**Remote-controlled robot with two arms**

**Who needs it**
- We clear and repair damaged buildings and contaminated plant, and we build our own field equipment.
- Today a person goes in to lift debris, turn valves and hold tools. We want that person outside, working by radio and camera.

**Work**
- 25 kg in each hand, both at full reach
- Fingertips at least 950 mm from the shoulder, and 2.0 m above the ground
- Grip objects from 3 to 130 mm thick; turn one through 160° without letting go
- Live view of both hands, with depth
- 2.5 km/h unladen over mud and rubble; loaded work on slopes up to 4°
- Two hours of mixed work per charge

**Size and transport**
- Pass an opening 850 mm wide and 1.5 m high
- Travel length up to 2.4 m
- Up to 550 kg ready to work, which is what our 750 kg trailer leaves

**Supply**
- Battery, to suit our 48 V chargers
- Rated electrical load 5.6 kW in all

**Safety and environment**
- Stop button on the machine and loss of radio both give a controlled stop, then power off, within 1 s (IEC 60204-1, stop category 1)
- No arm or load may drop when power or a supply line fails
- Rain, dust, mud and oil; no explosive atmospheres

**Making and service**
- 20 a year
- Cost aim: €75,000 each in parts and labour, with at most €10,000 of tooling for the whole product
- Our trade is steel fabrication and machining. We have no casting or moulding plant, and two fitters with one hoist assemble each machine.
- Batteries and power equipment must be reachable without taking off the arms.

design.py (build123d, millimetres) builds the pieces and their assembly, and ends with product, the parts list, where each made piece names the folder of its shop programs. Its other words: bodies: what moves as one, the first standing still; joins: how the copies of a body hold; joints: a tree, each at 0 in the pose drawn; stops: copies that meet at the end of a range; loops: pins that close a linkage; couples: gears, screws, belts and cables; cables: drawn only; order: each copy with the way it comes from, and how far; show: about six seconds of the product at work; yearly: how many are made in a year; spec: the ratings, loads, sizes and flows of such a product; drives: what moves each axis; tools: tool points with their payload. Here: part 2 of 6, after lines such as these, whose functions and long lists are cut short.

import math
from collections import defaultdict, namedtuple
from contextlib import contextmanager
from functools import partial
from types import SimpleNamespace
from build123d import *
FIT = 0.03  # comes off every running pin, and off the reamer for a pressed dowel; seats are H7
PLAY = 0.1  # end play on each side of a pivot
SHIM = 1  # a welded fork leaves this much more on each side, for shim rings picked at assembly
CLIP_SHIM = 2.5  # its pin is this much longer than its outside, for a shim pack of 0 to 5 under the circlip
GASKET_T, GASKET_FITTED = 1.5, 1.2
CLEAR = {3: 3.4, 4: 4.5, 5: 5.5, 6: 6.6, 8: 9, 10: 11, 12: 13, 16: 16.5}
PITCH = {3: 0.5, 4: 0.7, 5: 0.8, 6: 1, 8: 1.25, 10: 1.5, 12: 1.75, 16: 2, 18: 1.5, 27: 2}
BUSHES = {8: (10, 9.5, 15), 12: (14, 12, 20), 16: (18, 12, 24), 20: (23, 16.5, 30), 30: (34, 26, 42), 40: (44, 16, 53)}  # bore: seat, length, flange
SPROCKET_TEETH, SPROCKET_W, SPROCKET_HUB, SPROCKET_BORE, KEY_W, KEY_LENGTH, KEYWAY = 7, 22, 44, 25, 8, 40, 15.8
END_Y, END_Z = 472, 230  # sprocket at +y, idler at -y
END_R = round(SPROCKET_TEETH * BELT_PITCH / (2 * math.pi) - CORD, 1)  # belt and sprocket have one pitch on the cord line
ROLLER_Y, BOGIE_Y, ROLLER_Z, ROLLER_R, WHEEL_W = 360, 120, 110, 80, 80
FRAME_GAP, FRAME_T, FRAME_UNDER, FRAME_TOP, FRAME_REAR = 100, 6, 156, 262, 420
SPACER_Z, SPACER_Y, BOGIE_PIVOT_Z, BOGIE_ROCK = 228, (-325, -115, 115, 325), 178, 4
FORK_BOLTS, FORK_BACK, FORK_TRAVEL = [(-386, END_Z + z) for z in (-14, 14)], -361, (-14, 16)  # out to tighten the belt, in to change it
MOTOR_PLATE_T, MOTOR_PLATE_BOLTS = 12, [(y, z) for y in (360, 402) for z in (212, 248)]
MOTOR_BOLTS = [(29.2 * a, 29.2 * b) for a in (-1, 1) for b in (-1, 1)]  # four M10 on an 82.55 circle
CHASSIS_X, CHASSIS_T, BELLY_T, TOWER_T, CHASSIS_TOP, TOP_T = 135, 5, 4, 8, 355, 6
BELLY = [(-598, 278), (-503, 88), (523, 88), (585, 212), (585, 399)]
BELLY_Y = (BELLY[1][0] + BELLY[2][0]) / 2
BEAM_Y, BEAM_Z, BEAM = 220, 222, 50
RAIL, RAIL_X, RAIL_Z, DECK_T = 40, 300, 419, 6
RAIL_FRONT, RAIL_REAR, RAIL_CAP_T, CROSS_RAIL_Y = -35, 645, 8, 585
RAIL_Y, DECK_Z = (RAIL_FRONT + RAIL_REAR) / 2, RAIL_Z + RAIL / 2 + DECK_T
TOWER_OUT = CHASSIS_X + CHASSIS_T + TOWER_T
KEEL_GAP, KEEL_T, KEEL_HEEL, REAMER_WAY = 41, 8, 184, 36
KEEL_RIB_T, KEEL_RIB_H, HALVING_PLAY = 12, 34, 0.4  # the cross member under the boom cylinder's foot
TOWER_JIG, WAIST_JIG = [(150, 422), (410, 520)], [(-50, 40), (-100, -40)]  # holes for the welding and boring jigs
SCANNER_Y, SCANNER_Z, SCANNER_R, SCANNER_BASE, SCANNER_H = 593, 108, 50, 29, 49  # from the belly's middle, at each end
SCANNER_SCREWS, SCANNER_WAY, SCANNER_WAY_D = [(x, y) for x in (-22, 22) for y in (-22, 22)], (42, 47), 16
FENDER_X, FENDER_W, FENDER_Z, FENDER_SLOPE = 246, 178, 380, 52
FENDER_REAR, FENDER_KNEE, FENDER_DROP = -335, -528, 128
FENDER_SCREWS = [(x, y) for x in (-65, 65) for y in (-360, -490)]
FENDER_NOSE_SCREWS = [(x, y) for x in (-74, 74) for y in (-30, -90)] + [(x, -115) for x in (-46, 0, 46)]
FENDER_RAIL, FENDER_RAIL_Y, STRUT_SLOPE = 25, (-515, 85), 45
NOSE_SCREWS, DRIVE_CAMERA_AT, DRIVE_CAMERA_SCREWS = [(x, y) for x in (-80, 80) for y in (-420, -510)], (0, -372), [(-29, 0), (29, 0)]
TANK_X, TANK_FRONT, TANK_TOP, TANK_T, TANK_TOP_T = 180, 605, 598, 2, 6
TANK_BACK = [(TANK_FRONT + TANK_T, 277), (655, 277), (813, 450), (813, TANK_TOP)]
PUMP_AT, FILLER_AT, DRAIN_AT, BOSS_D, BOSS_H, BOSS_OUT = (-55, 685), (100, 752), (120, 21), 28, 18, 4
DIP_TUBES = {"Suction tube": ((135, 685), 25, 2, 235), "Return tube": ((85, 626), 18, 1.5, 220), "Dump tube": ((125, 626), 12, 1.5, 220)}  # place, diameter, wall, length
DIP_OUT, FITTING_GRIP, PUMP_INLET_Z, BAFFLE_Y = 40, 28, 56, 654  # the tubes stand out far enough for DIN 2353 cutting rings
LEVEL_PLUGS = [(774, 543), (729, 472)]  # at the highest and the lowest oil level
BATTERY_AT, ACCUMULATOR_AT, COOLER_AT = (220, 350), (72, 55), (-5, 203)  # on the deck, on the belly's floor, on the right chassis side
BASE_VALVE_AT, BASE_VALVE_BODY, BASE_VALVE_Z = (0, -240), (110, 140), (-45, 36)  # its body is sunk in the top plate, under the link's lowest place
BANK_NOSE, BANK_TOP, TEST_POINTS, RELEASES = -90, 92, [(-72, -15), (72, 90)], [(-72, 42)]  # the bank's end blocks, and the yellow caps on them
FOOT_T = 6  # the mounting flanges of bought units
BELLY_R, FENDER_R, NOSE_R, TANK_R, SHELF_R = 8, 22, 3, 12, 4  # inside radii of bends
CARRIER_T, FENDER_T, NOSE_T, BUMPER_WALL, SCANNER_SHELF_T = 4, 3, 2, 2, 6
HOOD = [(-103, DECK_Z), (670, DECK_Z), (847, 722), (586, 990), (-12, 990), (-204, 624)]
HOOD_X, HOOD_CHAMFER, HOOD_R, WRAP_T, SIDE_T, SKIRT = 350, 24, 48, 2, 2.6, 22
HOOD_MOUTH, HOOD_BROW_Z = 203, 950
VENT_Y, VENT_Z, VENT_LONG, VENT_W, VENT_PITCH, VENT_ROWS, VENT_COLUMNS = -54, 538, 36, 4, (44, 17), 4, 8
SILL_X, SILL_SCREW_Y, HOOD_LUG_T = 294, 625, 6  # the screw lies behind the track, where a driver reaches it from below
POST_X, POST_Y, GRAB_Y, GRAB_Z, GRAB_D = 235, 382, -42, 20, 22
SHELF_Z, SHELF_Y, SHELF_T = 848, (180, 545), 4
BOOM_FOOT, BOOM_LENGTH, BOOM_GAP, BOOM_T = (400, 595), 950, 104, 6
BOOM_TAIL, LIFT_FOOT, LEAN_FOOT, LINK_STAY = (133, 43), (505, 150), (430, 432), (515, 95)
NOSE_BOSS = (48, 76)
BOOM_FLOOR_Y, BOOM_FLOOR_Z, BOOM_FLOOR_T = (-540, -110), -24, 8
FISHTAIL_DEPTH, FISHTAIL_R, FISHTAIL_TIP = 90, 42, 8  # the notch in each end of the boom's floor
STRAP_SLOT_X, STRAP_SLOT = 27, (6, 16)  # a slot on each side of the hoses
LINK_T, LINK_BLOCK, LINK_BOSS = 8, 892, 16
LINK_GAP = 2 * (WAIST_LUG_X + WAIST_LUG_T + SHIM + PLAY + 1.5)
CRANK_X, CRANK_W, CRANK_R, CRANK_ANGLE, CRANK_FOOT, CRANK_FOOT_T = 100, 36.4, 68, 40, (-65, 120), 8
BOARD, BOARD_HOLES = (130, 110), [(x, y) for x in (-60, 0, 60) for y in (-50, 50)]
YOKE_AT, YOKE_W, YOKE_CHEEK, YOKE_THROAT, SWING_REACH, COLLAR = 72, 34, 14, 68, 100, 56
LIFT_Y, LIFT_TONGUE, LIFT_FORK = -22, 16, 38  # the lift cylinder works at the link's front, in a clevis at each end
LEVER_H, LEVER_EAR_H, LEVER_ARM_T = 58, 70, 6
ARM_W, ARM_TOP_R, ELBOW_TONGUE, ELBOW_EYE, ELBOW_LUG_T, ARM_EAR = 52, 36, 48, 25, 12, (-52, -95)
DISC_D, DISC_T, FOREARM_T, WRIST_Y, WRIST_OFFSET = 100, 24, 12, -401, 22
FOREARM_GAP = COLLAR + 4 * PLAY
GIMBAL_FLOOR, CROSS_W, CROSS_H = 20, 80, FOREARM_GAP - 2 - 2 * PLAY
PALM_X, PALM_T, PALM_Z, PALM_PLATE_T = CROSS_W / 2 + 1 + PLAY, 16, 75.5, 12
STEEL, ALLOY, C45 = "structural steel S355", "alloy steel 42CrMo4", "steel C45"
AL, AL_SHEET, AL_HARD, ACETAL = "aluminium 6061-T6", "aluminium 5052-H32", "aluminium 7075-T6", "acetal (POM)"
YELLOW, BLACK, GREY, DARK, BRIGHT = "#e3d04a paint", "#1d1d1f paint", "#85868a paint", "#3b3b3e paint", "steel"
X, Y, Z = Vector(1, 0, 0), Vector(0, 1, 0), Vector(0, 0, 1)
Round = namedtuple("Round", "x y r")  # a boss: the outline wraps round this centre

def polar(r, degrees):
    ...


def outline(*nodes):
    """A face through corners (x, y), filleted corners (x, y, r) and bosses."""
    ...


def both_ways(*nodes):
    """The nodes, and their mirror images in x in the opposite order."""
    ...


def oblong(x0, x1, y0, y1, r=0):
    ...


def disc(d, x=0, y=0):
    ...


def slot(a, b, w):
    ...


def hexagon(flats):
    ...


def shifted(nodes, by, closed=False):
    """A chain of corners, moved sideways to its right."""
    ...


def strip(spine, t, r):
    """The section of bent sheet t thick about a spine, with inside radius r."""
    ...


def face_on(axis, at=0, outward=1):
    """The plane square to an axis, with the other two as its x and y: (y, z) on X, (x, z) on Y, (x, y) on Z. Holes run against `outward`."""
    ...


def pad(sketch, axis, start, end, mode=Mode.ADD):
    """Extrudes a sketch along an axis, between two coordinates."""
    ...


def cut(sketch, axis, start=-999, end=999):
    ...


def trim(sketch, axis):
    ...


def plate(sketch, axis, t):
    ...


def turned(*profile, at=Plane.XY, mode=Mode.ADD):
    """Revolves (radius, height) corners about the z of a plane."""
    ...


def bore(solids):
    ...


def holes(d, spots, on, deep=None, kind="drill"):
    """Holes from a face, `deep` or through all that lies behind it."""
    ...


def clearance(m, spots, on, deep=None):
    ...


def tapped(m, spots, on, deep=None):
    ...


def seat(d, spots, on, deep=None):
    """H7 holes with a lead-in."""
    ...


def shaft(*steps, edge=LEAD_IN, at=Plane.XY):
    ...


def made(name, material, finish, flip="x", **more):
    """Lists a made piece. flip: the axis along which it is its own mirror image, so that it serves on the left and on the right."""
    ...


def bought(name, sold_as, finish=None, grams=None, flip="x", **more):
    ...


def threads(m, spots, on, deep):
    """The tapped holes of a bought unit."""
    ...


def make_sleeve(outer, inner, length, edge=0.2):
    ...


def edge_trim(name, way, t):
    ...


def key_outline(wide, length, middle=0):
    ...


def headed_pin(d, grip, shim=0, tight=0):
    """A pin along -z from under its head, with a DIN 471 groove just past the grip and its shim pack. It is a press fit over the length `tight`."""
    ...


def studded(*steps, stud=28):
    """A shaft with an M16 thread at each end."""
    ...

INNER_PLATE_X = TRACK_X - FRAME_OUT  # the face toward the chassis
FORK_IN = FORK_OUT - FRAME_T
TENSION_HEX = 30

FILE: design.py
@made("Tension bar", C45, "zinc steel", "y")
def make_tension_bar():
    """The first frame spacer, from hexagon bar: the jack screw goes through its flats."""
    corner, half = TENSION_HEX / math.sqrt(3), FRAME_GAP / 2
    side = [(corner, half - 2.5), (corner - 2.5, half), (8, half), (8, half + 30), (7, half + 31), (0, half + 31)]
    with BuildPart() as part:
        turned(*side, *[(r, -z) for r, z in side[::-1]])
        trim(Rot(Z=30) * hexagon(TENSION_HEX), "Z")
        tapped(12, [(0, 0)], face_on("X", TENSION_HEX / 2))
    return part.part


@made("Fork cheek", STEEL, BLACK)
def make_fork_cheek():
    with BuildPart() as part:
        plate(oblong(-END_Y - 14, FORK_BACK + 4, END_Z - 25, END_Z + 25, 3), "X", FRAME_T)
        cut(slot((-END_Y, END_Z), (-END_Y - 40, END_Z), CLEAR[16]), "X")
        clearance(10, FORK_BOLTS, face_on("X", FRAME_T / 2))
    return part.part


@made("Fork web", STEEL, BLACK)
def make_fork_web():
    with BuildPart() as part:
        pad(oblong(-FORK_IN, FORK_IN, END_Z - 22, END_Z + 22), "Y", FORK_BACK - 10, FORK_BACK)
    return part.part


@made("Motor plate", STEEL, BLACK)
def make_motor_plate():
    with BuildPart() as part:
        plate(outline(Round(END_Y, END_Z, 55), (346, FRAME_TOP, 8), (346, 198, 8), (400, 193, 20)), "X", MOTOR_PLATE_T)
        on = face_on("X", MOTOR_PLATE_T / 2)
        holes(45, [(END_Y, END_Z)], on)
        clearance(10, MOTOR_PLATE_BOLTS + [(END_Y + y, END_Z + z) for y, z in MOTOR_BOLTS], on)
    return part.part


@made("Motor stay", STEEL, BLACK, "z")
def make_motor_stay():
    """It lies flat from the cross beam to the motor, and takes the belt's pull in its own plane."""
    inner, outer = CHASSIS_X + CHASSIS_T, INNER_PLATE_X
    with BuildPart() as part:
        plate(oblong(inner, outer, BEAM_Y, FRAME_REAR - 5), "Z", FRAME_T)
        holes(34, [((inner + outer) / 2, y) for y in (275, 325, 375)], face_on("Z", FRAME_T / 2))
    return part.part


@made("Front stay", STEEL, BLACK, "z")
def make_front_stay():
    """It lies flat from the cross beam to the front roller, and takes that roller's side force in a turn in its own plane."""
    inner, outer = CHASSIS_X + CHASSIS_T, INNER_PLATE_X
    with BuildPart() as part:
        plate(outline((inner, -BEAM_Y), (inner, SPACER_Y[0]), (outer, -ROLLER_Y), (outer, -BEAM_Y)), "Z", FRAME_T)
    return part.part


TRACK_MOTOR = "orbital hydraulic motor 125 cm3 with spring brake and speed sensor, 4-bolt flange, 44.4 pilot, 25 mm keyed shaft"
SPROCKET_X = FRAME_GAP / 2  # from the motor's flange
SPROCKET_JIG = [polar(60, 90 + 360 * (k + 0.5) / SPROCKET_TEETH) for k in (1, 3, 5)]  # holes for the milling jig and for a puller
HUB_X = SPROCKET_X + SPROCKET_W / 2 - SPROCKET_HUB
KEY_X = HUB_X + SPROCKET_HUB / 2


@bought("Track motor", TRACK_MOTOR, BLACK, 5600, "y", material="cast iron", threads=threads(10, MOTOR_BOLTS, face_on("X"), 16))
def make_track_motor():
    with BuildPart() as motor:
        pad(oblong(-42, 42, -42, 42, 15), "X", -18, 0)
        pad(disc(88), "X", -141, -18)
        pad(oblong(-25, 25, 0, 50, 4), "X", -130, -90)
        pad(disc(44.4), "X", 0, 6)
        holes(30.1, [(0, 0)], face_on("X", 6), 50)
        tapped(10, MOTOR_BOLTS, face_on("X"), 16)
    return motor.part


@bought("Track motor shaft", TRACK_MOTOR, "steel", 600, material="steel", threads=threads(8, [(0, 0)], face_on("Z", SPROCKET_X + 10.5), 20))
def make_track_motor_shaft():
    with BuildPart() as part:
        shaft((30, -44, HUB_X), (SPROCKET_BORE - FIT, HUB_X, SPROCKET_X + 10.5))
        cut(key_outline(KEY_W, KEY_LENGTH, KEY_X), "Y", 8.5, 20)
        tapped(8, [(0, 0)], face_on("Z", SPROCKET_X + 10.5), 20)
    return part.part


@made("Sprocket", C45, "blackened steel")
def make_sprocket():
    tooth, top = outline((END_R - 4, -14), (END_R + 12, -5), (END_R + 12, 5), (END_R - 4, 14)), SPROCKET_W / 2
    with BuildPart() as part:
        with BuildSketch() as flat:
            Circle(END_R)  # the belt lies on it between the teeth
            with PolarLocations(0, SPROCKET_TEETH, start_angle=90):
                add(tooth)
            fillet([v for v in flat.vertices() if abs(Vector(v).length - END_R) < 0.01], 5.5)
            Circle(END_R + 11, mode=Mode.INTERSECT)
        extrude(amount=top, both=True)
        turned((0, 0), (22, 0), (22, top - SPROCKET_HUB), (0, top - SPROCKET_HUB))
        seat(SPROCKET_BORE, [(0, 0)], face_on("Z", top - SPROCKET_HUB, -1))
        holes(25, [polar(43, 90 + 360 * k / SPROCKET_TEETH) for k in range(SPROCKET_TEETH)], face_on("Z", top))
        holes(8, SPROCKET_JIG, face_on("Z", top))
        bore(Solid.extrude(Plane.XY.offset(top) * oblong(-KEY_W / 2, KEY_W / 2, 0, KEYWAY), -Z * SPROCKET_HUB))  # DIN 6885 keyway
    return part.part


# ---------------------------------------------------------------- chassis
@made("Chassis side", STEEL, BLACK)
def make_chassis_side():
    rear = CROSS_RAIL_Y + RAIL / 2
    with BuildPart() as part:
        plate(outline((-510, 78, 10), (530, 78, 10), (rear - 8, 212, 20), (rear, 265), (rear, RAIL_Z - RAIL / 2), (555, RAIL_Z - RAIL / 2), (545, 365, 10), (330, 365, 5), (330, FRAME_TOP, 10),
                      (118, FRAME_TOP, 10), (118, 400, 4), (80, 400, 4), (80, CHASSIS_TOP + 6, 5), (-548, CHASSIS_TOP + 6, 20), (-612, 280, 10)), "X", CHASSIS_T)
        on = face_on("X", CHASSIS_T / 2)
        holes(114, [(END_Y, END_Z)], on)
        holes(150, [(-400, 230)], on)  # cooling air comes in here
        holes(REAMER_WAY, [LIFT_FOOT], on)  # in line with the keels' lower pin
        tapped(5, about(COOLER_AT, feet(COOLER)), on)
        for y in range(-75, 76, 25):  # the oil cooler's grille
            cut(slot(*about(COOLER_AT, [(y, -66), (y, 66)]), 18), "X")
        for y in (-BEAM_Y, BEAM_Y):
            cut(oblong(y - BEAM / 2 - 0.2, y + BEAM / 2 + 0.2, BEAM_Z - BEAM / 2 - 0.2, BEAM_Z + BEAM / 2 + 0.2, 3), "X")
    return part.part


def leg(spine, k, t, side=1):
    """The face of a bent sheet's k-th leg that lies to the right (or left) of its spine in the y-z plane: x across, y along the leg from its start."""
    a, b = Vector(0, *spine[k]), Vector(0, *spine[k + 1])
    out = (b - a).normalized().cross(X) * side
    return lambda p: (a + X * p[0] + (b - a).normalized() * p[1] + out * (t / 2), out)


def window(sketch, on, deep):
    """Cuts a sketch through one leg."""
    origin, out = on((0, 0))
    plane = Plane(origin, x_dir=X, z_dir=X.cross(on((0, 1))[0] - origin))
    extrude(plane * sketch, amount=deep, dir=-out, mode=Mode.SUBTRACT)


@made("Belly pan", STEEL, BLACK)
def make_belly_pan():
    with BuildPart() as part:
        plate(strip(BELLY, BELLY_T, BELLY_R), "X", 2 * CHASSIS_X)
        front = leg(BELLY, 0, BELLY_T)
        window(slot((-55, 24), (55, 24), 10), front, BELLY_T)
        for s in (-1, 1):
            window(outline((s * 100, 42, 3), (s * 62, 42, 3), (s * 100, 100, 3)), front, BELLY_T)
            window(outline((s * 50, 46, 3), (s * 10, 46, 3), (s * 78, 104, 3)), front, BELLY_T)
        holes(30, [(0, 520)], leg(BELLY, 1, BELLY_T), BELLY_T)  # drain
        holes(SCANNER_WAY_D, [SCANNER_WAY], leg(BELLY, 2, BELLY_T), BELLY_T)
        holes(SCANNER_WAY_D, [(-SCANNER_WAY[0], math.dist(*BELLY[:2]) - SCANNER_WAY[1])], front, BELLY_T)
    return part.part


@made("Cross beam", STEEL, BLACK)
def make_cross_beam():
    with BuildPart() as part:
        box_tube(BEAM, 3, "X", 2 * INNER_PLATE_X)
    return part.part


def box_tube(size, wall, axis, length):
    half = size / 2
    plate(oblong(-half, half, -half, half, wall + 1) - oblong(wall - half, half - wall, wall - half, half - wall, 1), axis, length)


@made("Keel", STEEL, BLACK)
def make_keel():
    """Its heel runs on up the belly's rear slope, which with the rib takes the boom cylinder's pull out to the chassis sides."""
    beam, (pin, _) = BEAM_Y + BEAM / 2, LIFT_FOOT
    (bend, floor), (rear, top) = shifted(BELLY, -BELLY_T / 2)[2:4]
    heel = bend + (rear - bend) * (KEEL_HEEL - floor) / (top - floor)
    with BuildPart() as part:
        plate(outline((beam, floor), (bend, floor, BELLY_R + 4), (heel, KEEL_HEEL), (452, KEEL_HEEL, 15), Round(*LEAN_FOOT, 28), (385, 350, 40), (beam, BEAM_Z + BEAM / 2 - 4)), "X", KEEL_T)
        cut(outline((290, 135, 15), (410, 135, 15), (410, 335, 15), (290, 230, 15)), "X")
        cut(Pos(pin, floor) * centred((KEEL_RIB_T + HALVING_PLAY, KEEL_RIB_H), r=0), "X")
        seat(25, [LIFT_FOOT, LEAN_FOOT], face_on("X", KEEL_T / 2))
    return part.part


@made("Keel rib", STEEL, BLACK)
def make_keel_rib():
    """It stands across the floor under the boom cylinder's pin, halved into both keels. Its cut corners clear the floor's seams and let water through."""
    with BuildPart() as part:
        plate(outline(*both_ways((CHASSIS_X - 7, 0), (CHASSIS_X, 7), (CHASSIS_X, KEEL_RIB_H))), "Y", KEEL_RIB_T)
        for s in (-1, 1):
            cut(Pos(s * (KEEL_GAP + KEEL_T) / 2, KEEL_RIB_H) * centred((KEEL_T + HALVING_PLAY, KEEL_RIB_H), r=0), "Y")
    return part.part


edge_trim("Belly trim", disc(SCANNER_WAY_D), BELLY_T)


@made("Tower plate", STEEL, GREY)
def make_tower_plate():
    rear = CROSS_RAIL_Y - RAIL / 2
    with BuildPart() as part:
        plate(outline((-302, 345, 4), (110, 345, 4), (110, 404, 10), (338, 404, 10), (338, 345, 4), (520, 345, 10), (rear, 402), (rear, DECK_Z + 3), Round(*BOOM_FOOT, 48),
                      (-110, DECK_Z + 3, 200), (-266, 420, 60), (-302, 382, 10)), "X", TOWER_T)
        cut(outline((5, 458, 8), (360, 458, 25), (360, 590, 25)), "X")
        holes(50, [(480, 480)], face_on("X", TOWER_T / 2))
        holes(REAMER_WAY, [LEAN_FOOT], face_on("X", TOWER_T / 2))  # for a drift on the keels' upper pin
        seat(30, [BOOM_FOOT], face_on("X", TOWER_T / 2))
        holes(8, TOWER_JIG, face_on("X", TOWER_T / 2))
    return part.part


def feet(size, inset=8):
    """The four screw spots of a bought unit's base."""
    return [(a * (size[0] / 2 - inset), b * (size[1] / 2 - inset)) for a in (-1, 1) for b in (-1, 1)]


def centred(size, more=0, r=5):
    """An oblong about the origin, `more` larger all round."""
    return oblong(-size[0] / 2 - more, size[0] / 2 + more, -size[1] / 2 - more, size[1] / 2 + more, r)


def about(at, spots):
    return [(at[0] + x, at[1] + y) for x, y in spots]


BASE_VALVE, BATTERY, ACCUMULATOR, COOLER, PUMP = (190, 190), (116, 480), (110, 110), (240, 210), (200, 150)  # their bases


@made("Top plate", STEEL, BLACK)
def make_top_plate():
    with BuildPart() as part:
        pad(oblong(-CHASSIS_X, CHASSIS_X, -540, -135), "Z", -TOP_T, 0)
        tapped(5, NOSE_SCREWS, face_on("Z"))
        tapped(6, about(BASE_VALVE_AT, feet(BASE_VALVE)) + about(DRIVE_CAMERA_AT, DRIVE_CAMERA_SCREWS), face_on("Z"))
        for way in (Pos(BASE_VALVE_AT) * centred(BASE_VALVE_BODY, 2), oblong(-62, 62, -520, -415, 20)):
            cut(way, "Z")
    return part.part


def scanner_plate(t, z):
    """Its root meets the belly's slope at its upper edge, at height z."""
    root = BELLY[2][0] - BELLY_Y + (z - BELLY[2][1]) / 2 + math.hypot(1, 0.5) * BELLY_T / 2
    with BuildPart() as part:
        pad(outline((-62, root), (62, root), Round(0, SCANNER_Y, SCANNER_R + 2)), "Z", z - t, z)
        if z == SCANNER_Z:
            clearance(5, about((0, SCANNER_Y), SCANNER_SCREWS), face_on("Z", z))
    return part.part


@made("Scanner guard", STEEL, BLACK)
def make_scanner_guard():
    return scanner_plate(12, SCANNER_Z + SCANNER_H + 14)


@made("Scanner shelf", STEEL, BLACK)
def make_scanner_shelf():
    return scanner_plate(SCANNER_SHELF_T, SCANNER_Z)


@bought("Laser scanner", "2D laser scanner, 180 degrees, IP67, Ethernet, 24 V 3 W", BLACK, 380, material="aluminium", threads=threads(5, SCANNER_SCREWS, face_on("Z", 0, -1), 10))
def make_laser_scanner():
    with BuildPart() as part:
        shaft((2 * SCANNER_R, 0, SCANNER_BASE), (45, SCANNER_BASE, SCANNER_H), edge=1)
        tapped(5, SCANNER_SCREWS, face_on("Z", 0, -1), 10)
    return part.part


@made("Lashing eye", STEEL, YELLOW)
def make_lashing_eye():
    """It lies flat on the chassis side, clear of the track, and stands out ahead of its lower corner."""
    with BuildPart() as part:
        plate(outline((-455, 128, 3), (-566, 128, 8), (-566, 100, 8), (-540, 74, 8), (-430, 74, 3)), "X", 8)
        holes(22, [(-540, 104)], face_on("X", 4))
    return part.part


@made("Deck rail", STEEL, DARK, "z")
def make_deck_rail():
    with BuildPart() as part:
        box_tube(RAIL, 2, "Y", RAIL_REAR - RAIL_FRONT)
        spots = [(SILL_X - RAIL_X, SILL_SCREW_Y - RAIL_Y)]
        holes(14, spots, face_on("Z", RAIL / 2))  # for the screw's head and the driver
    return part.part


@made("Rail cap", STEEL, BLACK)
def make_rail_cap():
    with BuildPart() as part:
        plate(centred((RAIL, RAIL), r=3), "Y", RAIL_CAP_T)
        tapped(6, [(0, 0)], face_on("Y", RAIL_CAP_T / 2))
    return part.part


BRACE, BRACE_T, BRACE_Y = [(CHASSIS_X + CHASSIS_T, 358), (RAIL_X + 14, 358), (RAIL_X + 14, RAIL_Z - RAIL / 2)], 4, 562


@made("Deck brace", STEEL, BLACK, "y")
def make_deck_brace():
    with BuildPart() as part:
        plate(strip(BRACE, BRACE_T, BRACE_T), "Y", 36)
    return part.part


STUB_AT = ((RAIL_X - RAIL / 2 + TOWER_OUT) / 2, RAIL_FRONT + RAIL / 2)


@made("Deck stub", STEEL, DARK, "z")
def make_deck_stub():
    with BuildPart() as part:
        box_tube(RAIL, 2, "X", RAIL_X - RAIL / 2 - TOWER_OUT)
    return part.part


@made("Cross rail", STEEL, DARK)
def make_cross_rail():
    with BuildPart() as part:
        box_tube(RAIL, 2, "X", 2 * RAIL_X - RAIL)
        spots = [(s * x, y - CROSS_RAIL_Y) for s in (-1, 1) for x, y in about(BATTERY_AT, feet(BATTERY, 12)[1::2])]
        holes(7, spots, face_on("Z", RAIL / 2), 2)  # for the tips of the batteries' screws
    return part.part


@made("Deck plate", STEEL, BLACK, "z")
def make_deck_plate():
    edge, front, rear = RAIL_X + RAIL / 2 + 5, RAIL_FRONT - RAIL_CAP_T + 1, RAIL_REAR + RAIL_CAP_T
    with BuildPart() as part:
        plate(outline((TOWER_OUT, front), (edge, front, 5), (edge, rear, 5), (TANK_X + 12, rear, 5), (TANK_X + 12, TANK_FRONT - 6, 5), (TOWER_OUT, TANK_FRONT - 6)), "Z", DECK_T)
        on = face_on("Z", DECK_T / 2)
        clearance(6, [(SILL_X, SILL_SCREW_Y)], on)
        tapped(6, about(BATTERY_AT, feet(BATTERY, 12)), on)
        cut(Pos(BATTERY_AT) * centred((88, 420), r=20), "Z")  # the battery closes it
    return part.part


STRUT_LENGTH = (DECK_Z - DECK_T - FENDER_Z + FENDER_RAIL / 2) / math.sin(math.radians(STRUT_SLOPE))
MITRES = {"Fender rail": ((FENDER_RAIL_Y[0], 0), (FENDER_RAIL_Y[1], -STRUT_SLOPE / 2)), "Fender strut": ((0, STRUT_SLOPE / 2), (STRUT_LENGTH, STRUT_SLOPE - 90))}  # each end's place and angle


def mitred_tube(name):
    first, last = ([(y + z * math.tan(math.radians(angle)), z) for z in (-FENDER_RAIL, FENDER_RAIL)] for y, angle in MITRES[name])
    with BuildPart() as part:
        box_tube(FENDER_RAIL, 2, "Y", 1200)
        trim(outline(*first, *last[::-1]), "X")
    return part.part


@made("Fender rail", STEEL, BLACK)
def make_fender_rail():
    return mitred_tube("Fender rail")


@made("Fender strut", STEEL, BLACK)
def make_fender_strut():
    return mitred_tube("Fender strut")


def fender_spine(z):
    """At height z over the knee, keeping the knee's bend centre."""
    spine = [(FENDER_REAR, FENDER_Z), (FENDER_KNEE, FENDER_Z), tuple(k - d for k, d in zip((FENDER_KNEE, FENDER_Z), polar(FENDER_DROP, FENDER_SLOPE)))]
    return shifted(spine, z)


def fender(t, below, drill, relief=None):
    spine = fender_spine(below + t / 2)
    with BuildPart() as part:
        plate(strip(spine, t, FENDER_R + below), "X", FENDER_W)
        nose, long = leg(spine, 1, t), math.dist(*spine[1:])
        for s in (-1, 1):
            window(oblong(*sorted((s * (FENDER_W / 2 - 35), s * FENDER_W)), long - 35, long + 5) - disc(70, s * (FENDER_W / 2 - 35), long - 35), nose, t)
        if relief:
            cut(relief, "Z")
        drill(4, FENDER_SCREWS, face_on("Z", FENDER_Z + below + t), t)
        drill(4, [(x, long - FENDER_DROP - y) for x, y in FENDER_NOSE_SCREWS], nose, t)
    return part.part


@made("Fender carrier", STEEL, BLACK)
def make_fender_carrier():
    return fender(CARRIER_T, 0, tapped, oblong(-50, 50, -495, -365, 20))  # the fender covers its window


@made("Fender", AL_SHEET, YELLOW)
def make_fender():
    return fender(FENDER_T, CARRIER_T, clearance)


NOSE = [(-400, CHASSIS_TOP + 1), (-548, CHASSIS_TOP + 1), (-576, 332), (-576, 278)]


@made("Nose cover", AL_SHEET, YELLOW)
def make_nose_cover():
    with BuildPart() as part:
        plate(strip(NOSE, NOSE_T, NOSE_R), "X", 196)
        clearance(5, NOSE_SCREWS, face_on("Z", CHASSIS_TOP + NOSE_T), NOSE_T)
        window(slot((-80, 20), (80, 20), 9), leg(NOSE, 2, NOSE_T), NOSE_T)
    return part.part


BUMPER_D, BUMPER_R, BUMPER_X = 18, 36, 120
BUMPER = [(BUMPER_X, y, z) for y, z in ((-425, CHASSIS_TOP), (-425, 394), (-534, 394), (-591, 324))]
KNOB_D, KNOB_AT = 24, (0, -593, BELLY[0][1] + BELLY_T / 2 / math.hypot(1, 2))


@made("Bumper", "mild steel S235", BLACK)
def make_bumper():
    points = [Vector(p) for p in BUMPER] + [Vector(-x, y, z) for x, y, z in BUMPER[::-1]]
    with BuildPart() as part:
        with BuildLine() as path:
            start = points[0]
            for a, b, c in zip(points, points[1:], points[2:]):
                into, out = (b - a).normalized(), (c - b).normalized()
                back = BUMPER_R * math.tan(math.radians(into.get_angle(out)) / 2)
                Line(start, b - into * back)
                TangentArc(b - into * back, start := b + out * back, tangent=into)
            Line(start, points[-1])
        sweep(Plane(points[0], z_dir=Z) * (disc(BUMPER_D) - disc(BUMPER_D - 2 * BUMPER_WALL)), path.line)
    return part.part


@made("Nose knob", STEEL, YELLOW)
def make_nose_knob():
    """It stands on the belly's front lip and props the middle of the bumper; a tow strap is slung round it."""
    high, r = BUMPER[-1][2] - BUMPER_D / 2 - KNOB_AT[2], KNOB_D / 2
    with BuildPart() as part:
        turned((0, 0), (r - 3, 0), (r, 6), (r, high - 6), (r - 3, high), (0, high))
    return part.part


@made("Tank front", STEEL, BLACK)
def make_tank_front():
    with BuildPart() as part:
        pad(oblong(-TANK_X, TANK_X, TANK_BACK[0][1] - 5, TANK_TOP), "Y", TANK_FRONT, TANK_FRONT + TANK_T)
    return part.part


@made("Tank back", STEEL, BLACK)
def make_tank_back():
    with BuildPart() as part:
        plate(strip(TANK_BACK, TANK_T, TANK_R), "X", 2 * (TANK_X - TANK_T))
        holes(BOSS_D + 0.4, [DRAIN_AT], leg(TANK_BACK, 0, TANK_T), TANK_T)
    return part.part


@made("Tank side", STEEL, BLACK)
def make_tank_side():
    first, knee, heel, last = shifted(TANK_BACK, 4)
    with BuildPart() as part:
        plate(outline(first, (*knee, 16), (*heel, 16), last, (first[0], TANK_TOP)), "X", TANK_T)
        clearance(5, LEVEL_PLUGS, face_on("X", TANK_T / 2))
    return part.part


@made("Level boss", STEEL, BLACK)
def make_level_boss():
    with BuildPart() as part:
        pad(disc(14), "Z", 0, 8)
        tapped(5, [(0, 0)], face_on("Z", 8))
    return part.part


@made("Tank bracket", STEEL, BLACK)
def make_tank_bracket():
    """It hangs the tank by its side wall on the cross rail; the tank's foot leans on the chassis sides."""
    under, top = RAIL_Z - RAIL / 2, RAIL_Z + RAIL / 2
    with BuildPart() as part:
        plate(outline((570, 377, 4), (735, 377, 4), (735, 395, 4), (640, top), (TANK_FRONT, top), (TANK_FRONT, under), (570, under)), "X", 4)
    return part.part


@made("Tank baffle", STEEL, BLACK)
def make_tank_baffle():
    """Returning oil has to go round it to reach the strainer."""
    with BuildPart() as part:
        pad(oblong(20, TANK_X - TANK_T, 310, TANK_TOP), "Y", BAFFLE_Y, BAFFLE_Y + TANK_T)
    return part.part


HAND_HOLE = centred((140, 100), r=30)  # for cleaning the tank; the power pack's base is its cover


@made("Tank gasket", "rubber NBR", "black rubber")
def make_tank_gasket():
    with BuildPart() as part:
        pad(centred(PUMP) - HAND_HOLE, "Z", 0, GASKET_T)
        holes(8, feet(PUMP), face_on("Z", GASKET_T))
    return part.part


@made("Tank top", STEEL, BLACK)
def make_tank_top():
    with BuildPart() as part:
        pad(oblong(-TANK_X - 3, TANK_X + 3, TANK_FRONT - 3, TANK_BACK[-1][0] + 6, 5), "Z", 0, TANK_TOP_T)
        cut(Pos(PUMP_AT) * HAND_HOLE, "Z")
        for at, d, *_ in ((FILLER_AT, BOSS_D), *DIP_TUBES.values()):
            holes(d + 0.4, [at], face_on("Z", TANK_TOP_T))
    return part.part


@made("Tank boss", STEEL, BLACK)
def make_tank_boss():
    with BuildPart() as part:
        pad(disc(BOSS_D), "Z", -BOSS_H, 0)
        tapped(18, [(0, 0)], face_on("Z"))  # M18 x 1.5, for the filler cap or a DIN 908 plug
    return part.part


def dip_tube(name):
    """Precision tube; it ends under the oil's lowest level."""
    _, d, wall, length = DIP_TUBES[name]
    with BuildPart() as part:
        pad(disc(d) - disc(d - 2 * wall), "Z", -length, 0)
    return part.part


@made("Suction tube", "mild steel S235", BLACK)
def make_suction_tube():
    return dip_tube("Suction tube")


@made("Return tube", "mild steel S235", BLACK)
def make_return_tube():
    return dip_tube("Return tube")


@made("Dump tube", "mild steel S235", BLACK)
def make_dump_tube():
    return dip_tube("Dump tube")


# ---------------------------------------------------------------- what the hood hides
def unit(base, body, high, m=6, inset=8, spots=None):
    """A bought box on a base plate with screw holes."""
    pad(centred(base, r=4), "Z", 0, FOOT_T)
    pad(centred(body), "Z", FOOT_T, high)
    clearance(m, spots or feet(base, inset), face_on("Z", FOOT_T))


BATTERY_H, SOCKET_DEPTH, SHELF_FEET = 290, 15, [(40, -140), (40, 140)]


@bought("Battery", "LiFePO4 battery module 48 V 52 Ah, 150 A, sealed to IP67, with BMS, protection and thermistor", "#2a2f38 paint", 21000, "y", material="steel",
        threads=threads(6, SHELF_FEET, face_on("Z", BATTERY_H), 14))
def make_battery():
    with BuildPart() as part:
        unit(BATTERY, (BATTERY[0], BATTERY[1] - 50), BATTERY_H, inset=12)
        tapped(6, SHELF_FEET, face_on("Z", BATTERY_H), 14)
        cut(oblong(-45, -5, -30, 30, 4), "Z", BATTERY_H - SOCKET_DEPTH, BATTERY_H)  # a sunk, keyed two-pole socket
    return part.part


PUMP_INLET = (DIP_TUBES["Suction tube"][0][0] - PUMP_AT[0], 0)

@bought("Power pack", "hydraulic power pack: 48 V 5 kW brushless motor with gear pump, 20 L/min at 120 bar and 27 L/min to 85 bar, relief valve 120 bar", DARK, 19000, material="aluminium",
        threads=threads(27, [PUMP_INLET], face_on("Z", PUMP_INLET_Z, -1), 20))
def make_power_pack():
    with BuildPart() as part:
        unit(PUMP, (170, 80), 30)
        holes(8, feet(PUMP), face_on("Z", FOOT_T))  # over the studs' flanges
        pad(disc(124, 0, 76), "X", -115, 115)
        pad(oblong(-38, 38, PUMP_INLET_Z, PUMP_INLET_Z + 76, 12), "X", 115, 215)
        tapped(27, [PUMP_INLET], face_on("Z", PUMP_INLET_Z, -1), 20)
        pad(oblong(-60, 20, -30, 30, 5), "Z", 120, 155)
        for x in range(-105, 106, 30):
            pad(disc(132, 0, 76), "X", x - 3, x + 3)
    return part.part


COUPLING_H = GASKET_FITTED + PUMP_INLET_Z - DIP_OUT  # from the tube's end to the pump


@bought("Suction coupling", "straight stud coupling DIN 2353 S25, M27 x 2, with cutting ring and nut", "zinc steel", 330, material="steel",
        threads=[{"male": True, "d": 27, "pitch": 2, "from": [0, 0, COUPLING_H], "to": [0, 0, COUPLING_H + 16]}])
def make_suction_coupling():
    with BuildPart() as part:
        pad(hexagon(46), "Z", -FITTING_GRIP, -4)
        shaft((36, -5, COUPLING_H), (27, COUPLING_H, COUPLING_H + 16))
        pad(hexagon(41), "Z", 4, COUPLING_H - 2)
        cut(disc(25), "Z", -FITTING_GRIP, 0)
        cut(disc(19), "Z")
    return part.part


def make_tube_elbow(d, flats):
    with BuildPart() as part:
        pad(hexagon(flats), "Z", -FITTING_GRIP, -8)
        pad(centred((d, d), 3), "Z", -8, d + 14)
        pad(disc(d + 4, 0, d), "Y", -d - 14, 0)
        cut(disc(d), "Z", -FITTING_GRIP, 0)
        cut(disc(d - 3), "Z", 0, d + 8)
        cut(disc(d - 4, 0, d), "Y", -d - 14, 0)
    return part.part


for name, flats, grams in (("Return", 32, 190), ("Dump", 22, 90)):
    d = DIP_TUBES[f"{name} tube"][1]
    bought(f"{name} elbow", f"elbow coupling DIN 2353 L{d}, with cutting ring and nut", "zinc steel", grams, material="steel")(partial(make_tube_elbow, d, flats))


@bought("Strainer", "suction strainer 125 micron, 35 L/min, push fit on 25 mm tube", "stainless steel", 70, material="PA6")
def make_strainer():
    with BuildPart() as part:
        shaft((50, -50, 0), (32, 0, 20), edge=1)
        cut(disc(24.92), "Z", 0, 20)
        cut(disc(21), "Z", -46, 0)
    return part.part


@bought("Accumulator", "diaphragm accumulator 0.75 L, 210 bar, on a block with pressure sensor 4-20 mA, normally open dump valve 24 V and tank port", BLACK, 3200, "z", material="steel")
def make_accumulator():
    with BuildPart() as part:
        unit(ACCUMULATOR, (70, 70), 55, spots=feet(ACCUMULATOR)[1:3])
        holes(8, feet(ACCUMULATOR)[1:3], face_on("Z", FOOT_T))  # over the studs' flanges
        turned((0, 55), (18, 55), (18, 70), (52, 80, 30), (52, 200, 40), (0, 200))
    return part.part


COOLER_CORE = (208, 206, 50)


@bought("Oil cooler", "oil cooler 4 kW at 40 K, with return filter, thermostat and guarded fan 24 V 80 W", BLACK, 5200, material="aluminium")
def make_oil_cooler():
    """Its core lies on the chassis side's grille, and its fan blows the chassis's air out through both."""
    with BuildPart() as part:
        unit(COOLER, COOLER_CORE, COOLER_CORE[2], 5)
        pad(disc(176, 12, 12), "Z", COOLER_CORE[2], 100)
        cut(disc(168, 12, 12) - disc(70, 12, 12), "Z", COOLER_CORE[2], 97)
        pad(disc(56, -72, -72), "Z", COOLER_CORE[2], 125)
        for y in range(-36, 85, 12):
            cut(oblong(-28, 52, y - 3, y + 3) - disc(76, 12, 12), "Z")
        for x in range(-60, 85, 12):
            if abs(x - 12) > 42:
                cut(oblong(x - 3, x + 3, -18, 42), "Z")
    return part.part


@bought("Base valve bank", "proportional valve bank, 4 sections with port reliefs and the track motors' brake valves, coils 24 V 0.8 A, 210 bar", BLACK, 5500, material="aluminium",
        threads=threads(10, TEST_POINTS, face_on("Z", BANK_TOP), 12) + threads(10, RELEASES, face_on("Y", BANK_NOSE, -1), 12))
def make_base_valve_bank():
    under, top = BASE_VALVE_Z
    with BuildPart() as part:
        unit(BASE_VALVE, BASE_VALVE_BODY, top)
        pad(centred(BASE_VALVE_BODY), "Z", under, 0)
        for y in (-51, -17, 17, 51):
            plate(disc(26, y, 21), "X", 156)
        for s in (-1, 1):  # the end blocks, with the coils' plug rails and their screws
            pad(oblong(*sorted((s * 64, s * 80)), BANK_NOSE, 120, 3), "Z", 20, BANK_TOP)
            for y in (-43, 34, 111):
                shaft((4, 91, 100), (9, 100, 103), at=Plane((s * 72, y, 0)))
        tapped(10, TEST_POINTS, face_on("Z", BANK_TOP), 12)
        tapped(10, RELEASES, face_on("Y", BANK_NOSE, -1), 12)
    return part.part


STUD_THREAD = [{"male": True, "d": 10, "pitch": PITCH[10], "from": [0, 0, 0], "to": [0, 0, -8]}]


@bought("Test point", "pressure test coupling M10, 400 bar, with yellow cap", "#e3d04a plastic", 45, material="steel", threads=STUD_THREAD)
def make_test_point():
    with BuildPart() as part:
        shaft((10, -8, 0), (22, 0, 14), (16, 14, 26), edge=1)
    return part.part


@bought("Release knob", "screw-in needle valve M10 with yellow knob, 210 bar: it frees the tracks for towing", "#e3d04a plastic", 55, material="steel", threads=STUD_THREAD)
def make_release_knob():
    with BuildPart() as part:
        shaft((10, -8, 0), (15, 0, 6), (28, 6, 18), edge=1)
    return part.part


PLUG_THREAD = [{"male": True, "d": 18, "pitch": 1.5, "from": [0, 0, 0], "to": [0, 0, -12]}]
bought("Sealing ring", "copper sealing ring DIN 7603 A 18 x 22 x 1.5", "copper", material="copper")(partial(make_sleeve, 22, 18.2, 1.5))
bought("Level ring", "copper sealing ring DIN 7603 A 5 x 9 x 1", "copper", material="copper")(partial(make_sleeve, 9, 5.2, 1))


@bought("Filler cap", "filler breather cap M18 x 1.5 with dipstick", "black plastic", 40, material="PA6", threads=PLUG_THREAD)
def make_filler_cap():
    with BuildPart() as part:
        shaft((4, -80, -12), (18, -12, 0), (24, 0, 8), (36, 8, 28), edge=1)
    return part.part


@bought("Drain plug", "screw plug DIN908 M18x1.5, steel, hexagon socket 8", "zinc steel", material="mild steel", threads=PLUG_THREAD)
def make_drain_plug():
    with BuildPart() as part:
        shaft((18, -12, 0), (23, 0, 4))
        cut(hexagon(8), "Z", -3.5, 4)
    return part.part


@bought("Weld stud", "weld stud M6 x 20, ISO 13918 PT, steel 4.8, copper plated", "copper", material="mild steel", threads=[{"male": True, "d": 6, "pitch": 1, "from": [0, 0, 2], "to": [0, 0, 20]}])
def make_weld_stud():
    with BuildPart() as part:
        shaft((7.5, 0, 1), (6, 1, 20), edge=0.1)
    return part.part


@bought("Drive camera", "wide-angle driving camera on a foot, IP67, Ethernet, 24 V 3 W", BLACK, 300, material="aluminium")
def make_drive_camera():
    with BuildPart() as part:
        unit((74, 30), (24, 24), 48, spots=DRIVE_CAMERA_SCREWS)
        body = Pos(-31, 55) * Rot(Z=12)
        plate(body * oblong(-37, 37, -17, 17, 3), "X", 44)
        holes(24, [(0, 0)], lambda p: (Vector(0, *tuple((body * Pos(-37, 0)).position)[:2]), Vector(0, *polar(-1, 12))), 3)
    return part.part


# name: what it is, grams, base, height, place on the shelf
ELECTRICS = {
    "Inverter": ("three-phase inverter 48 V 150 A, CAN, with a four-stud minus bar", 2200, (190, 130), 70, (-110, 470)),
    "Contactor": ("main contactor 48 V 200 A, coil 24 V, with fuses of 150 A, 30 A and 20 A", 650, (70, 100), 75, (40, 480)),
    "Converter": ("DC-DC converter 48 V to 24 V, 800 W, fused outputs", 1200, (110, 130), 50, (150, 470)),
    "Computer": ("vision computer 24 V 60 W with radio, tilt sensor, three CAN ports and Ethernet", 2100, (220, 160), 95, (95, 280)),
    "Safety relay": ("two-channel safety relay 24 V with radio watchdog input, one instant and four off-delayed 12 A contacts", 450, (60, 90), 90, (-170, 345)),
    "Overload controller": ("safety-rated controller for mobile machines (PL d), three CAN ports, two relay contacts, 24 V 5 W", 400, (70, 120), 50, (-182, 250)),  # under the shelf
}
SHELF_BOARD_AT, SHELF_WAY = (-110, 240), oblong(-110, 190, 368, 398, 12)
edge_trim("Shelf trim", SHELF_WAY, SHELF_T)


def electrics_screws(base):
    return [(0, s * (base[1] / 2 - 7)) for s in (-1, 1)]


def make_electrics(base, high):
    with BuildPart() as part:
        unit(base, (base[0], base[1] - 28), high, 4, spots=electrics_screws(base))
        for x in range(12, base[0] // 2 - 6, 14):
            for s in (-1, 1):
                cut(oblong(s * x - 3, s * x + 3, high - 10, high), "Y")
    return part.part


for name, (sold_as, grams, base, high, _) in ELECTRICS.items():
    bought(name, sold_as, BLACK, grams, material="aluminium")(partial(make_electrics, base, high))

SHELF_FOOT_Z = DECK_Z + BATTERY_H + SHELF_T / 2
SHELF = [(-278, SHELF_FOOT_Z), (-228, SHELF_FOOT_Z), (-228, SHELF_Z), (228, SHELF_Z), (228, SHELF_FOOT_Z), (278, SHELF_FOOT_Z)]
SHELF_BOLTS = [(s * (BATTERY_AT[0] + x), BATTERY_AT[1] + y) for x, y in SHELF_FEET for s in (-1, 1)]


@made("Shelf", AL_SHEET, YELLOW)
def make_shelf():
    with BuildPart() as part:
        pad(strip(SHELF, SHELF_T, SHELF_R), "Y", *SHELF_Y)
        top = face_on("Z", SHELF_Z + SHELF_T / 2)
        clearance(6, SHELF_BOLTS, face_on("Z", SHELF_FOOT_Z + SHELF_T / 2), SHELF_T)
        tapped(4, [p for _, _, base, _, at in ELECTRICS.values() for p in about(at, electrics_screws(base))], top, SHELF_T)
        holes(4.2, about(SHELF_BOARD_AT, BOARD_HOLES), top, SHELF_T)
        cut(SHELF_WAY, "Z")
    return part.part


@made("Valve driver", "FR4", "green")
def make_valve_driver():
    """Drives the sixteen coils of eight valve sections, on CAN. It is varnished against damp."""
    with BuildPart() as part:
        pad(oblong(-BOARD[0] / 2, BOARD[0] / 2, -BOARD[1] / 2, BOARD[1] / 2, 3), "Z", 0, 1.6)
        holes(3.2, BOARD_HOLES, face_on("Z", 1.6))
    return part.part


# ---------------------------------------------------------------- hood
def hood_outline(inset):
    """The six-sided profile, moved inward."""
    return outline(*[(*p, max(HOOD_R - inset, 4)) for p in shifted(HOOD, -inset, closed=True)])


WRAP_X = HOOD_X - HOOD_CHAMFER
WRAP = shifted(HOOD[1:] + HOOD[:1], -WRAP_T / 2)
WRAP[0], WRAP[-1] = [(a[0] + (b[0] - a[0]) * (DECK_Z + 8 - a[1]) / (b[1] - a[1]), DECK_Z + 8) for a, b in (WRAP[:2], WRAP[:-3:-1])]
PANEL_AT, PANEL, PANEL_T = 195, (260, 160), 12  # along the upper rear slope
PANEL_SCREWS = [(x, PANEL_AT + y) for x, y in feet(PANEL, 12)]
WELL_X, WELL_Y, WELL_DEPTH, WELL_WALL, WELL_FLOOR, CONTROL_Y = 105, 62, 30, 3, 5, 22  # the controls lie sunk in the panel
POST_SCREWS, TANK_WINDOW = (-18, 55), oblong(-TANK_X - 12, TANK_X + 12, -20, 205)  # along the lower rear slope
# Four slits in each cheek; a fifth would kink the rolled corner
CHEEK_SLITS = [(3, (244, 109), (279, 109)), (3, (279, 175), (279, 228)), (3, (244, 293), (288, 293)), (4, (255, 128), (305, 128))]  # the wrap's leg, and the two ends


@made("Hood wrap", AL_SHEET, YELLOW)
def make_hood_wrap():
    with BuildPart() as part:
        plate(strip(WRAP, WRAP_T, HOOD_R - WRAP_T), "X", 2 * WRAP_X)
        brow, tail = leg(WRAP, 3, WRAP_T), leg(WRAP, 0, WRAP_T)
        window(oblong(-HOOD_MOUTH, HOOD_MOUTH, (HOOD[3][1] - HOOD_BROW_Z) * 1.1, 900), brow, 200)
        window(TANK_WINDOW, tail, WRAP_T)
        for s in (-1, 1):
            for k, *ends in CHEEK_SLITS:
                window(slot(*[(s * x, y) for x, y in ends], 2), leg(WRAP, k, WRAP_T), WRAP_T)
        panel = leg(WRAP, 1, WRAP_T)
        holes(5.4, PANEL_SCREWS, panel, WRAP_T)  # for clinch nuts
        window(oblong(-WELL_X - 4, WELL_X + 4, PANEL_AT - WELL_Y - 4, PANEL_AT + WELL_Y + 4, 3), panel, WRAP_T)
        clearance(6, [(s * POST_X, POST_Y + y) for s in (-1, 1) for y in POST_SCREWS], face_on("Z", HOOD[3][1]), WRAP_T)
    return part.part


@made("Tail frame", "rubber NBR", "black rubber")
def make_tail_frame():
    """A rubber surround that guards the edge of the tank's window."""
    with BuildPart() as part:
        pad(oblong(-TANK_X - 36, TANK_X + 36, 0, 255, 8) - TANK_WINDOW, "Z", 0, PANEL_T)
    return part.part


SIDE_ROWS = [(0, HOOD_CHAMFER + 3), (HOOD_CHAMFER, WRAP_T + 1.3), (HOOD_CHAMFER + SKIRT, WRAP_T + 0.1)]  # depth from the outer face, inset


def side_form(wall, side, mode=Mode.ADD, trimmed=0):
    """The hood side's outer shape, or with a wall its room. The outer face is at x = 0. trimmed: what is cut off the skirt after forming."""
    (d0, i0), (d1, i1), (d2, i2) = SIDE_ROWS
    rows = [(d0 + wall, i0 + 0.41 * wall), (d1 + 0.38 * wall, i1 + wall), (d2 + trimmed, i2 + wall + (i2 - i1) * trimmed / SKIRT)]
    with BuildPart(mode=Mode.PRIVATE) as form:
        loft([Plane.YZ.offset(-side * d) * hood_outline(i) for d, i in rows], ruled=True)
        fillet([edge for edge in form.edges() if edge.bounding_box().size.X < 0.01 and abs(edge.center().X) < d2 - 1], 9 - wall)
    add(form.part, mode=mode)


VENTS = [((y := VENT_Y + i * VENT_PITCH[0]) + VENT_W / 2, y + VENT_LONG - VENT_W / 2, VENT_Z + k * VENT_PITCH[1]) for i in range(VENT_COLUMNS) for k in range(VENT_ROWS)]


def hood_side(side):
    with BuildPart() as part:
        side_form(0, side)
        side_form(SIDE_T, side, Mode.SUBTRACT)
        add([Solid.extrude(Plane.YZ.offset(-5) * slot((a, z), (b, z), VENT_W), X * 10) for a, b, z in VENTS], mode=Mode.SUBTRACT)
    return part.part


@made("Left hood side", "ABS V0", YELLOW)
def make_left_hood_side():
    return hood_side(1)


@made("Right hood side", "ABS V0", YELLOW)
def make_right_hood_side():
    return hood_side(-1)


SILL = (18, 20)
SILL_ENDS = [[(a[0] + (b[0] - a[0]) * (z - a[1]) / (b[1] - a[1]), z) for z in (DECK_Z, DECK_Z + SILL[1])] for a, b in (shifted(HOOD[1:3], -WRAP_T), shifted([HOOD[5], HOOD[0]], -WRAP_T))]


@made("Hood sill", AL, YELLOW)
def make_hood_sill():
    with BuildPart() as part:
        plate(outline(*SILL_ENDS[0], *SILL_ENDS[1][::-1]), "X", SILL[0])
        tapped(6, [(0, SILL_SCREW_Y)], face_on("Z", DECK_Z, -1))
    return part.part


@made("Hood lug", AL, YELLOW, "y")
def make_hood_lug():
    """It hangs from the sill ahead of the deck rail, and is screwed on from the front."""
    with BuildPart() as part:
        plate(oblong(SILL_X - SILL[0] / 2, RAIL_X + 12, RAIL_Z - 12, DECK_Z), "Y", HOOD_LUG_T)
        clearance(6, [(RAIL_X, RAIL_Z)], face_on("Y", HOOD_LUG_T / 2))
    return part.part


@made("Rail post", AL, BLACK)
def make_rail_post():
    with BuildPart() as part:
        plate(outline((-82, 0), (74, 0), (84, 14, 3), (64, 36, 6), (-64, 36, 6)), "X", 25)
        seat(22.225, [(GRAB_Y, GRAB_Z)], face_on("X", 12.5))  # 7/8 inch, which leaves room for the adhesive
        tapped(6, [(0, y) for y in POST_SCREWS], face_on("Z", 0, -1), 18)
    return part.part


@made("Grab rail", "stainless steel 304", "stainless steel")
def make_grab_rail():
    with BuildPart() as part:
        plate(disc(GRAB_D) - disc(GRAB_D - 4), "X", 2 * POST_X + 20)
    return part.part


@bought("Rail plug", "ribbed end plug for 22 x 2 tube", "black plastic", 2, material="LDPE")
def make_rail_plug():
    with BuildPart() as part:
        shaft((GRAB_D - 4 + 0.08, -12, 0), (GRAB_D - 0.4, 0, 2.5), edge=0.8)
    return part.part


# name: what it is, finish, grams, place across the panel
CONTROLS = {
    "Stop button": ("latching mushroom stop button for a 22 mm hole, two NC contacts, 24 V 3 A", "red plastic", 30, 0),
    "Key switch": ("key-operated on-off control for a 22 mm hole, one NO contact, 60 V 2 A", "black plastic", 30, -68),
    "Charge socket": ("two-pole panel socket with cap for a 22 mm hole, 60 V 30 A", "black plastic", 40, 68),
}


@made("Stop panel", "PA12", "black plastic")
def make_stop_panel():
    """A frame round a well, whose lower wall slopes so that water runs out. It is also the hatch to the filler, the fuses and its own plugs."""
    deep, out = WELL_DEPTH + WELL_FLOOR, WELL_Y + WELL_WALL
    with BuildPart() as part:
        pad(oblong(-PANEL[0] / 2, PANEL[0] / 2, -PANEL[1] / 2, PANEL[1] / 2, 12), "Z", 0, PANEL_T)
        plate(outline((-WELL_Y, 0), (1.1 * deep - WELL_Y, -deep), (out, -deep), (out, 0)), "X", 2 * (WELL_X + WELL_WALL))
        cut(outline((-WELL_Y, PANEL_T), (1.1 * deep - WELL_Y, -WELL_DEPTH), (WELL_Y, -WELL_DEPTH), (WELL_Y, PANEL_T)), "X", -WELL_X, WELL_X)
        clearance(4, feet(PANEL, 12), face_on("Z", PANEL_T))
        holes(22.5, [(x, CONTROL_Y) for *_, x in CONTROLS.values()], face_on("Z", -WELL_DEPTH))  # for 22 mm controls
    return part.part


def make_control(name):
    """Its M22 barrel goes down through the panel."""
    head = {"Stop button": [(14.7, 11), (9, 11), (9, 20), (20, 20), (20, 34, 8), (0, 39)], "Key switch": [(14.7, 9), (9.5, 9), (9.5, 10), (0, 10)], "Charge socket": [(14.7, 18, 3), (0, 18)]}[name]
    with BuildPart() as part:
        turned((0, -16), (11, -16), (11, 0), (14.7, 0), *head)
        if name == "Key switch":
            plate(outline(*both_ways((4, 10), (4, 22), (12, 22, 5), (12, 42, 7))), "Y", 2)
    return part.part


def make_terminals():
    with BuildPart() as part:
        pad(oblong(-15, 15, -20, 20, 2), "Z", -45, -12)
        holes(22.1, [(0, 0)], face_on("Z", -12), 4)
    return part.part


for name, (sold_as, finish, grams, _) in CONTROLS.items():
    bought(name, sold_as, finish, grams, material="PA6", threads=[{"male": True, "d": 22, "pitch": 1.5, "from": [0, 0, -12], "to": [0, 0, -0.5]}])(partial(make_control, name))
    bought(f"{name} nut", sold_as, "grey plastic", 4, material="PA6", threads=[{"male": False, "d": 22, "pitch": 1.5, "from": [0, 0, 0], "to": [0, 0, 6]}])(partial(make_sleeve, 29, 22, 6))
    bought(f"{name} terminals", sold_as, "grey plastic", 25, material="PA6")(make_terminals)


# ---------------------------------------------------------------- boom and link
FOOT_BORE, FOOT_TUBE = 32, TOWER_OUT - TOWER_T - SHIM - 2 - PLAY  # its bore, and half its length


@made("Boom cheek", STEEL, GREY)
def make_boom_cheek():
    with BuildPart() as part:
        plate(outline(Round(0, 0, 45), (-170, 13, 300), (-BOOM_LENGTH + 110, 13, 100), Round(-BOOM_LENGTH, 0, 38), (-BOOM_LENGTH + 25, -70, 30), (-520, -102, 400), (-150, -98, 120)), "X", BOOM_T)
        holes(50.3, [(0, 0), (-BOOM_LENGTH, 0)], face_on("X", BOOM_T / 2))
    return part.part


@made("Boom top", STEEL, GREY)
def make_boom_top():
    with BuildPart() as part:
        pad(oblong(-BOOM_GAP / 2, BOOM_GAP / 2, -BOOM_LENGTH + 190, -110), "Z", 5, 9)
        for y in BOOM_CLIPS:
            for s in (-1, 1):
                cut(Pos(s * STRAP_SLOT_X, y) * key_outline(*STRAP_SLOT), "Z")  # for hose straps
    return part.part


BOOM_CLIPS = (-200, -330, -700)


@made("Boom floor", STEEL, GREY)
def make_boom_floor():
    """It closes the boom to a box against twist, as far forward as the link leaves room. Its ends are fishtails, whose tips lead the seams out along the cheeks."""
    (front, rear), half = BOOM_FLOOR_Y, BOOM_GAP / 2
    side = [(FISHTAIL_R, front + FISHTAIL_DEPTH, FISHTAIL_R), (half - FISHTAIL_TIP, front), (half, front), (half, rear), (half - FISHTAIL_TIP, rear), (FISHTAIL_R, rear - FISHTAIL_DEPTH, FISHTAIL_R)]
    with BuildPart() as part:
        pad(outline(*both_ways(*side)), "Z", BOOM_FLOOR_Z - BOOM_FLOOR_T, BOOM_FLOOR_Z)
    return part.part


@made("Foot tube", STEEL, GREY)
def make_foot_tube():
    side = [(FOOT_BORE / 2, FOOT_TUBE - 26), (17, FOOT_TUBE - 26), (17, FOOT_TUBE - 1), (18, FOOT_TUBE), (24.5, FOOT_TUBE), (25, FOOT_TUBE - 0.5)]
    with BuildPart() as part:
        turned(*side, *[(r, -z) for r, z in side[::-1]])
    return part.part


@made("Nose boss", STEEL, GREY)
def make_nose_boss():
    with BuildPart() as part:
        shaft((50, *NOSE_BOSS), edge=1)
        seat(BUSHES[30][0], [(0, 0)], face_on("Z", NOSE_BOSS[1]))
    return part.part


@made("Boom tail", STEEL, GREY)
def make_boom_tail():
    with BuildPart() as part:
        plate(outline(Round(0, 0, 46), Round(*BOOM_TAIL, 28)), "X", KEEL_T)
        holes(50.3, [(0, 0)], face_on("X", KEEL_T / 2))
        seat(25, [BOOM_TAIL], face_on("X", KEEL_T / 2))
    return part.part


@made("Link plate", STEEL, DARK)
def make_link_plate():
    end = LINK_BLOCK + 48
    with BuildPart() as part:
        plate(outline(Round(0, 0, 36), (150, 30, 60), (510, 54, 200), (LINK_BLOCK - 50, -32, 60), (end, -32, 6), (end, 32, 6), (LINK_BLOCK - 20, 32, 60), (520, 126, 200),
                      (270, 114, 100), (186, 84, 40), (134, 105, 25)), "X", LINK_T)  # the hollow clears the waist pin with the boom down and the torso back
        holes(40.3, [(0, 0)], face_on("X", LINK_T / 2))
    return part.part


@made("Link boss", STEEL, DARK)
def make_link_boss():
    with BuildPart() as part:
        pad(disc(40), "Z", 0, LINK_BOSS)
        seat(BUSHES[20][0], [(0, 0)], face_on("Z", 0, -1))
    return part.part


@made("Link block", STEEL, DARK)
def make_link_block():
    with BuildPart() as part:
        plate(oblong(0, 40, -25, 25), "X", LINK_GAP)
        tapped(16, [(0, 0)], face_on("Y", 40))
    return part.part


@made("Link stay", STEEL, DARK)
def make_link_stay():
    with BuildPart() as part:
        plate(disc(30) - disc(24), "X", LINK_GAP)
    return part.part


WAIST_EAR_X, WAIST_EAR_T = NOSE_BOSS[1] + 2 + PLAY + SHIM, 8
LINK_PIN_X = LINK_GAP / 2 + LINK_BOSS + SHIM  # its shoulders keep the nuts off the link
GRIPS = {"Foot pin": (30, 2 * TOWER_OUT, CLIP_SHIM), "Waist pin": (30, 2 * (WAIST_EAR_X + WAIST_EAR_T), CLIP_SHIM), "Boom cylinder pin": (25, KEEL_GAP + 2 * KEEL_T, CLIP_SHIM),
         "Pitch cylinder pin": (16, CRANK_W, CLIP_SHIM), "Crank pin": (16, CRANK_X + CRANK_W / 2 - YOKE_AT + YOKE_W / 2), "Lever pin": (12, LEVER_H), "Lift cylinder pin": (12, LIFT_FORK),
         "Elbow top pin": (16, ARM_W), "Elbow rod pin": (16, ELBOW_TONGUE + 3 + 2 * PLAY + 2 * ELBOW_LUG_T),
         "Cross arm pin": (12, CROSS_H), "Gimbal pin": (20, FOREARM_GAP + 2 * (FOREARM_T + 1.5) + PLAY + GIMBAL_FLOOR), "Knuckle pin": (12, 30),
         "Finger pin": (12, 2 * (PALM_Z + PALM_PLATE_T))}  # diameter, grip, and on a welded fork the shim pack


@made("Foot pin", ALLOY, BRIGHT)
def make_foot_pin():
    return headed_pin(*GRIPS["Foot pin"], tight=TOWER_T)


@made("Waist pin", ALLOY, BRIGHT)
def make_waist_pin():
    return headed_pin(*GRIPS["Waist pin"], tight=WAIST_EAR_T)


@made("Boom cylinder pin", ALLOY, BRIGHT)
def make_boom_cylinder_pin():
    return headed_pin(*GRIPS["Boom cylinder pin"], tight=KEEL_T)


@made("Link pin", ALLOY, BRIGHT)
def make_link_pin():
    with BuildPart() as part:
        studded((20 - FIT, -LINK_PIN_X, LINK_PIN_X))
    return part.part


@made("Pitch cylinder pin", ALLOY, BRIGHT)
def make_pitch_cylinder_pin():
    return headed_pin(*GRIPS["Pitch cylinder pin"], tight=CRANK_FOOT_T)


@made("Crank pin", ALLOY, BRIGHT)
def make_crank_pin():
    return headed_pin(*GRIPS["Crank pin"])


@made("Lever pin", ALLOY, BRIGHT)
def make_lever_pin():
    return headed_pin(*GRIPS["Lever pin"])


@made("Lift cylinder pin", ALLOY, BRIGHT)
def make_lift_cylinder_pin():
    return headed_pin(*GRIPS["Lift cylinder pin"])


@made("Elbow top pin", ALLOY, BRIGHT)
def make_elbow_top_pin():
    return headed_pin(*GRIPS["Elbow top pin"])


@made("Elbow rod pin", ALLOY, BRIGHT)
def make_elbow_rod_pin():
    return headed_pin(*GRIPS["Elbow rod pin"])


@made("Cross arm pin", ALLOY, BRIGHT)
def make_cross_arm_pin():
    return headed_pin(*GRIPS["Cross arm pin"])


@made("Gimbal pin", ALLOY, BRIGHT)
def make_gimbal_pin():
    return headed_pin(*GRIPS["Gimbal pin"], tight=GIMBAL_FLOOR)


@made("Knuckle pin", ALLOY, BRIGHT)
def make_knuckle_pin():
    return headed_pin(*GRIPS["Knuckle pin"])
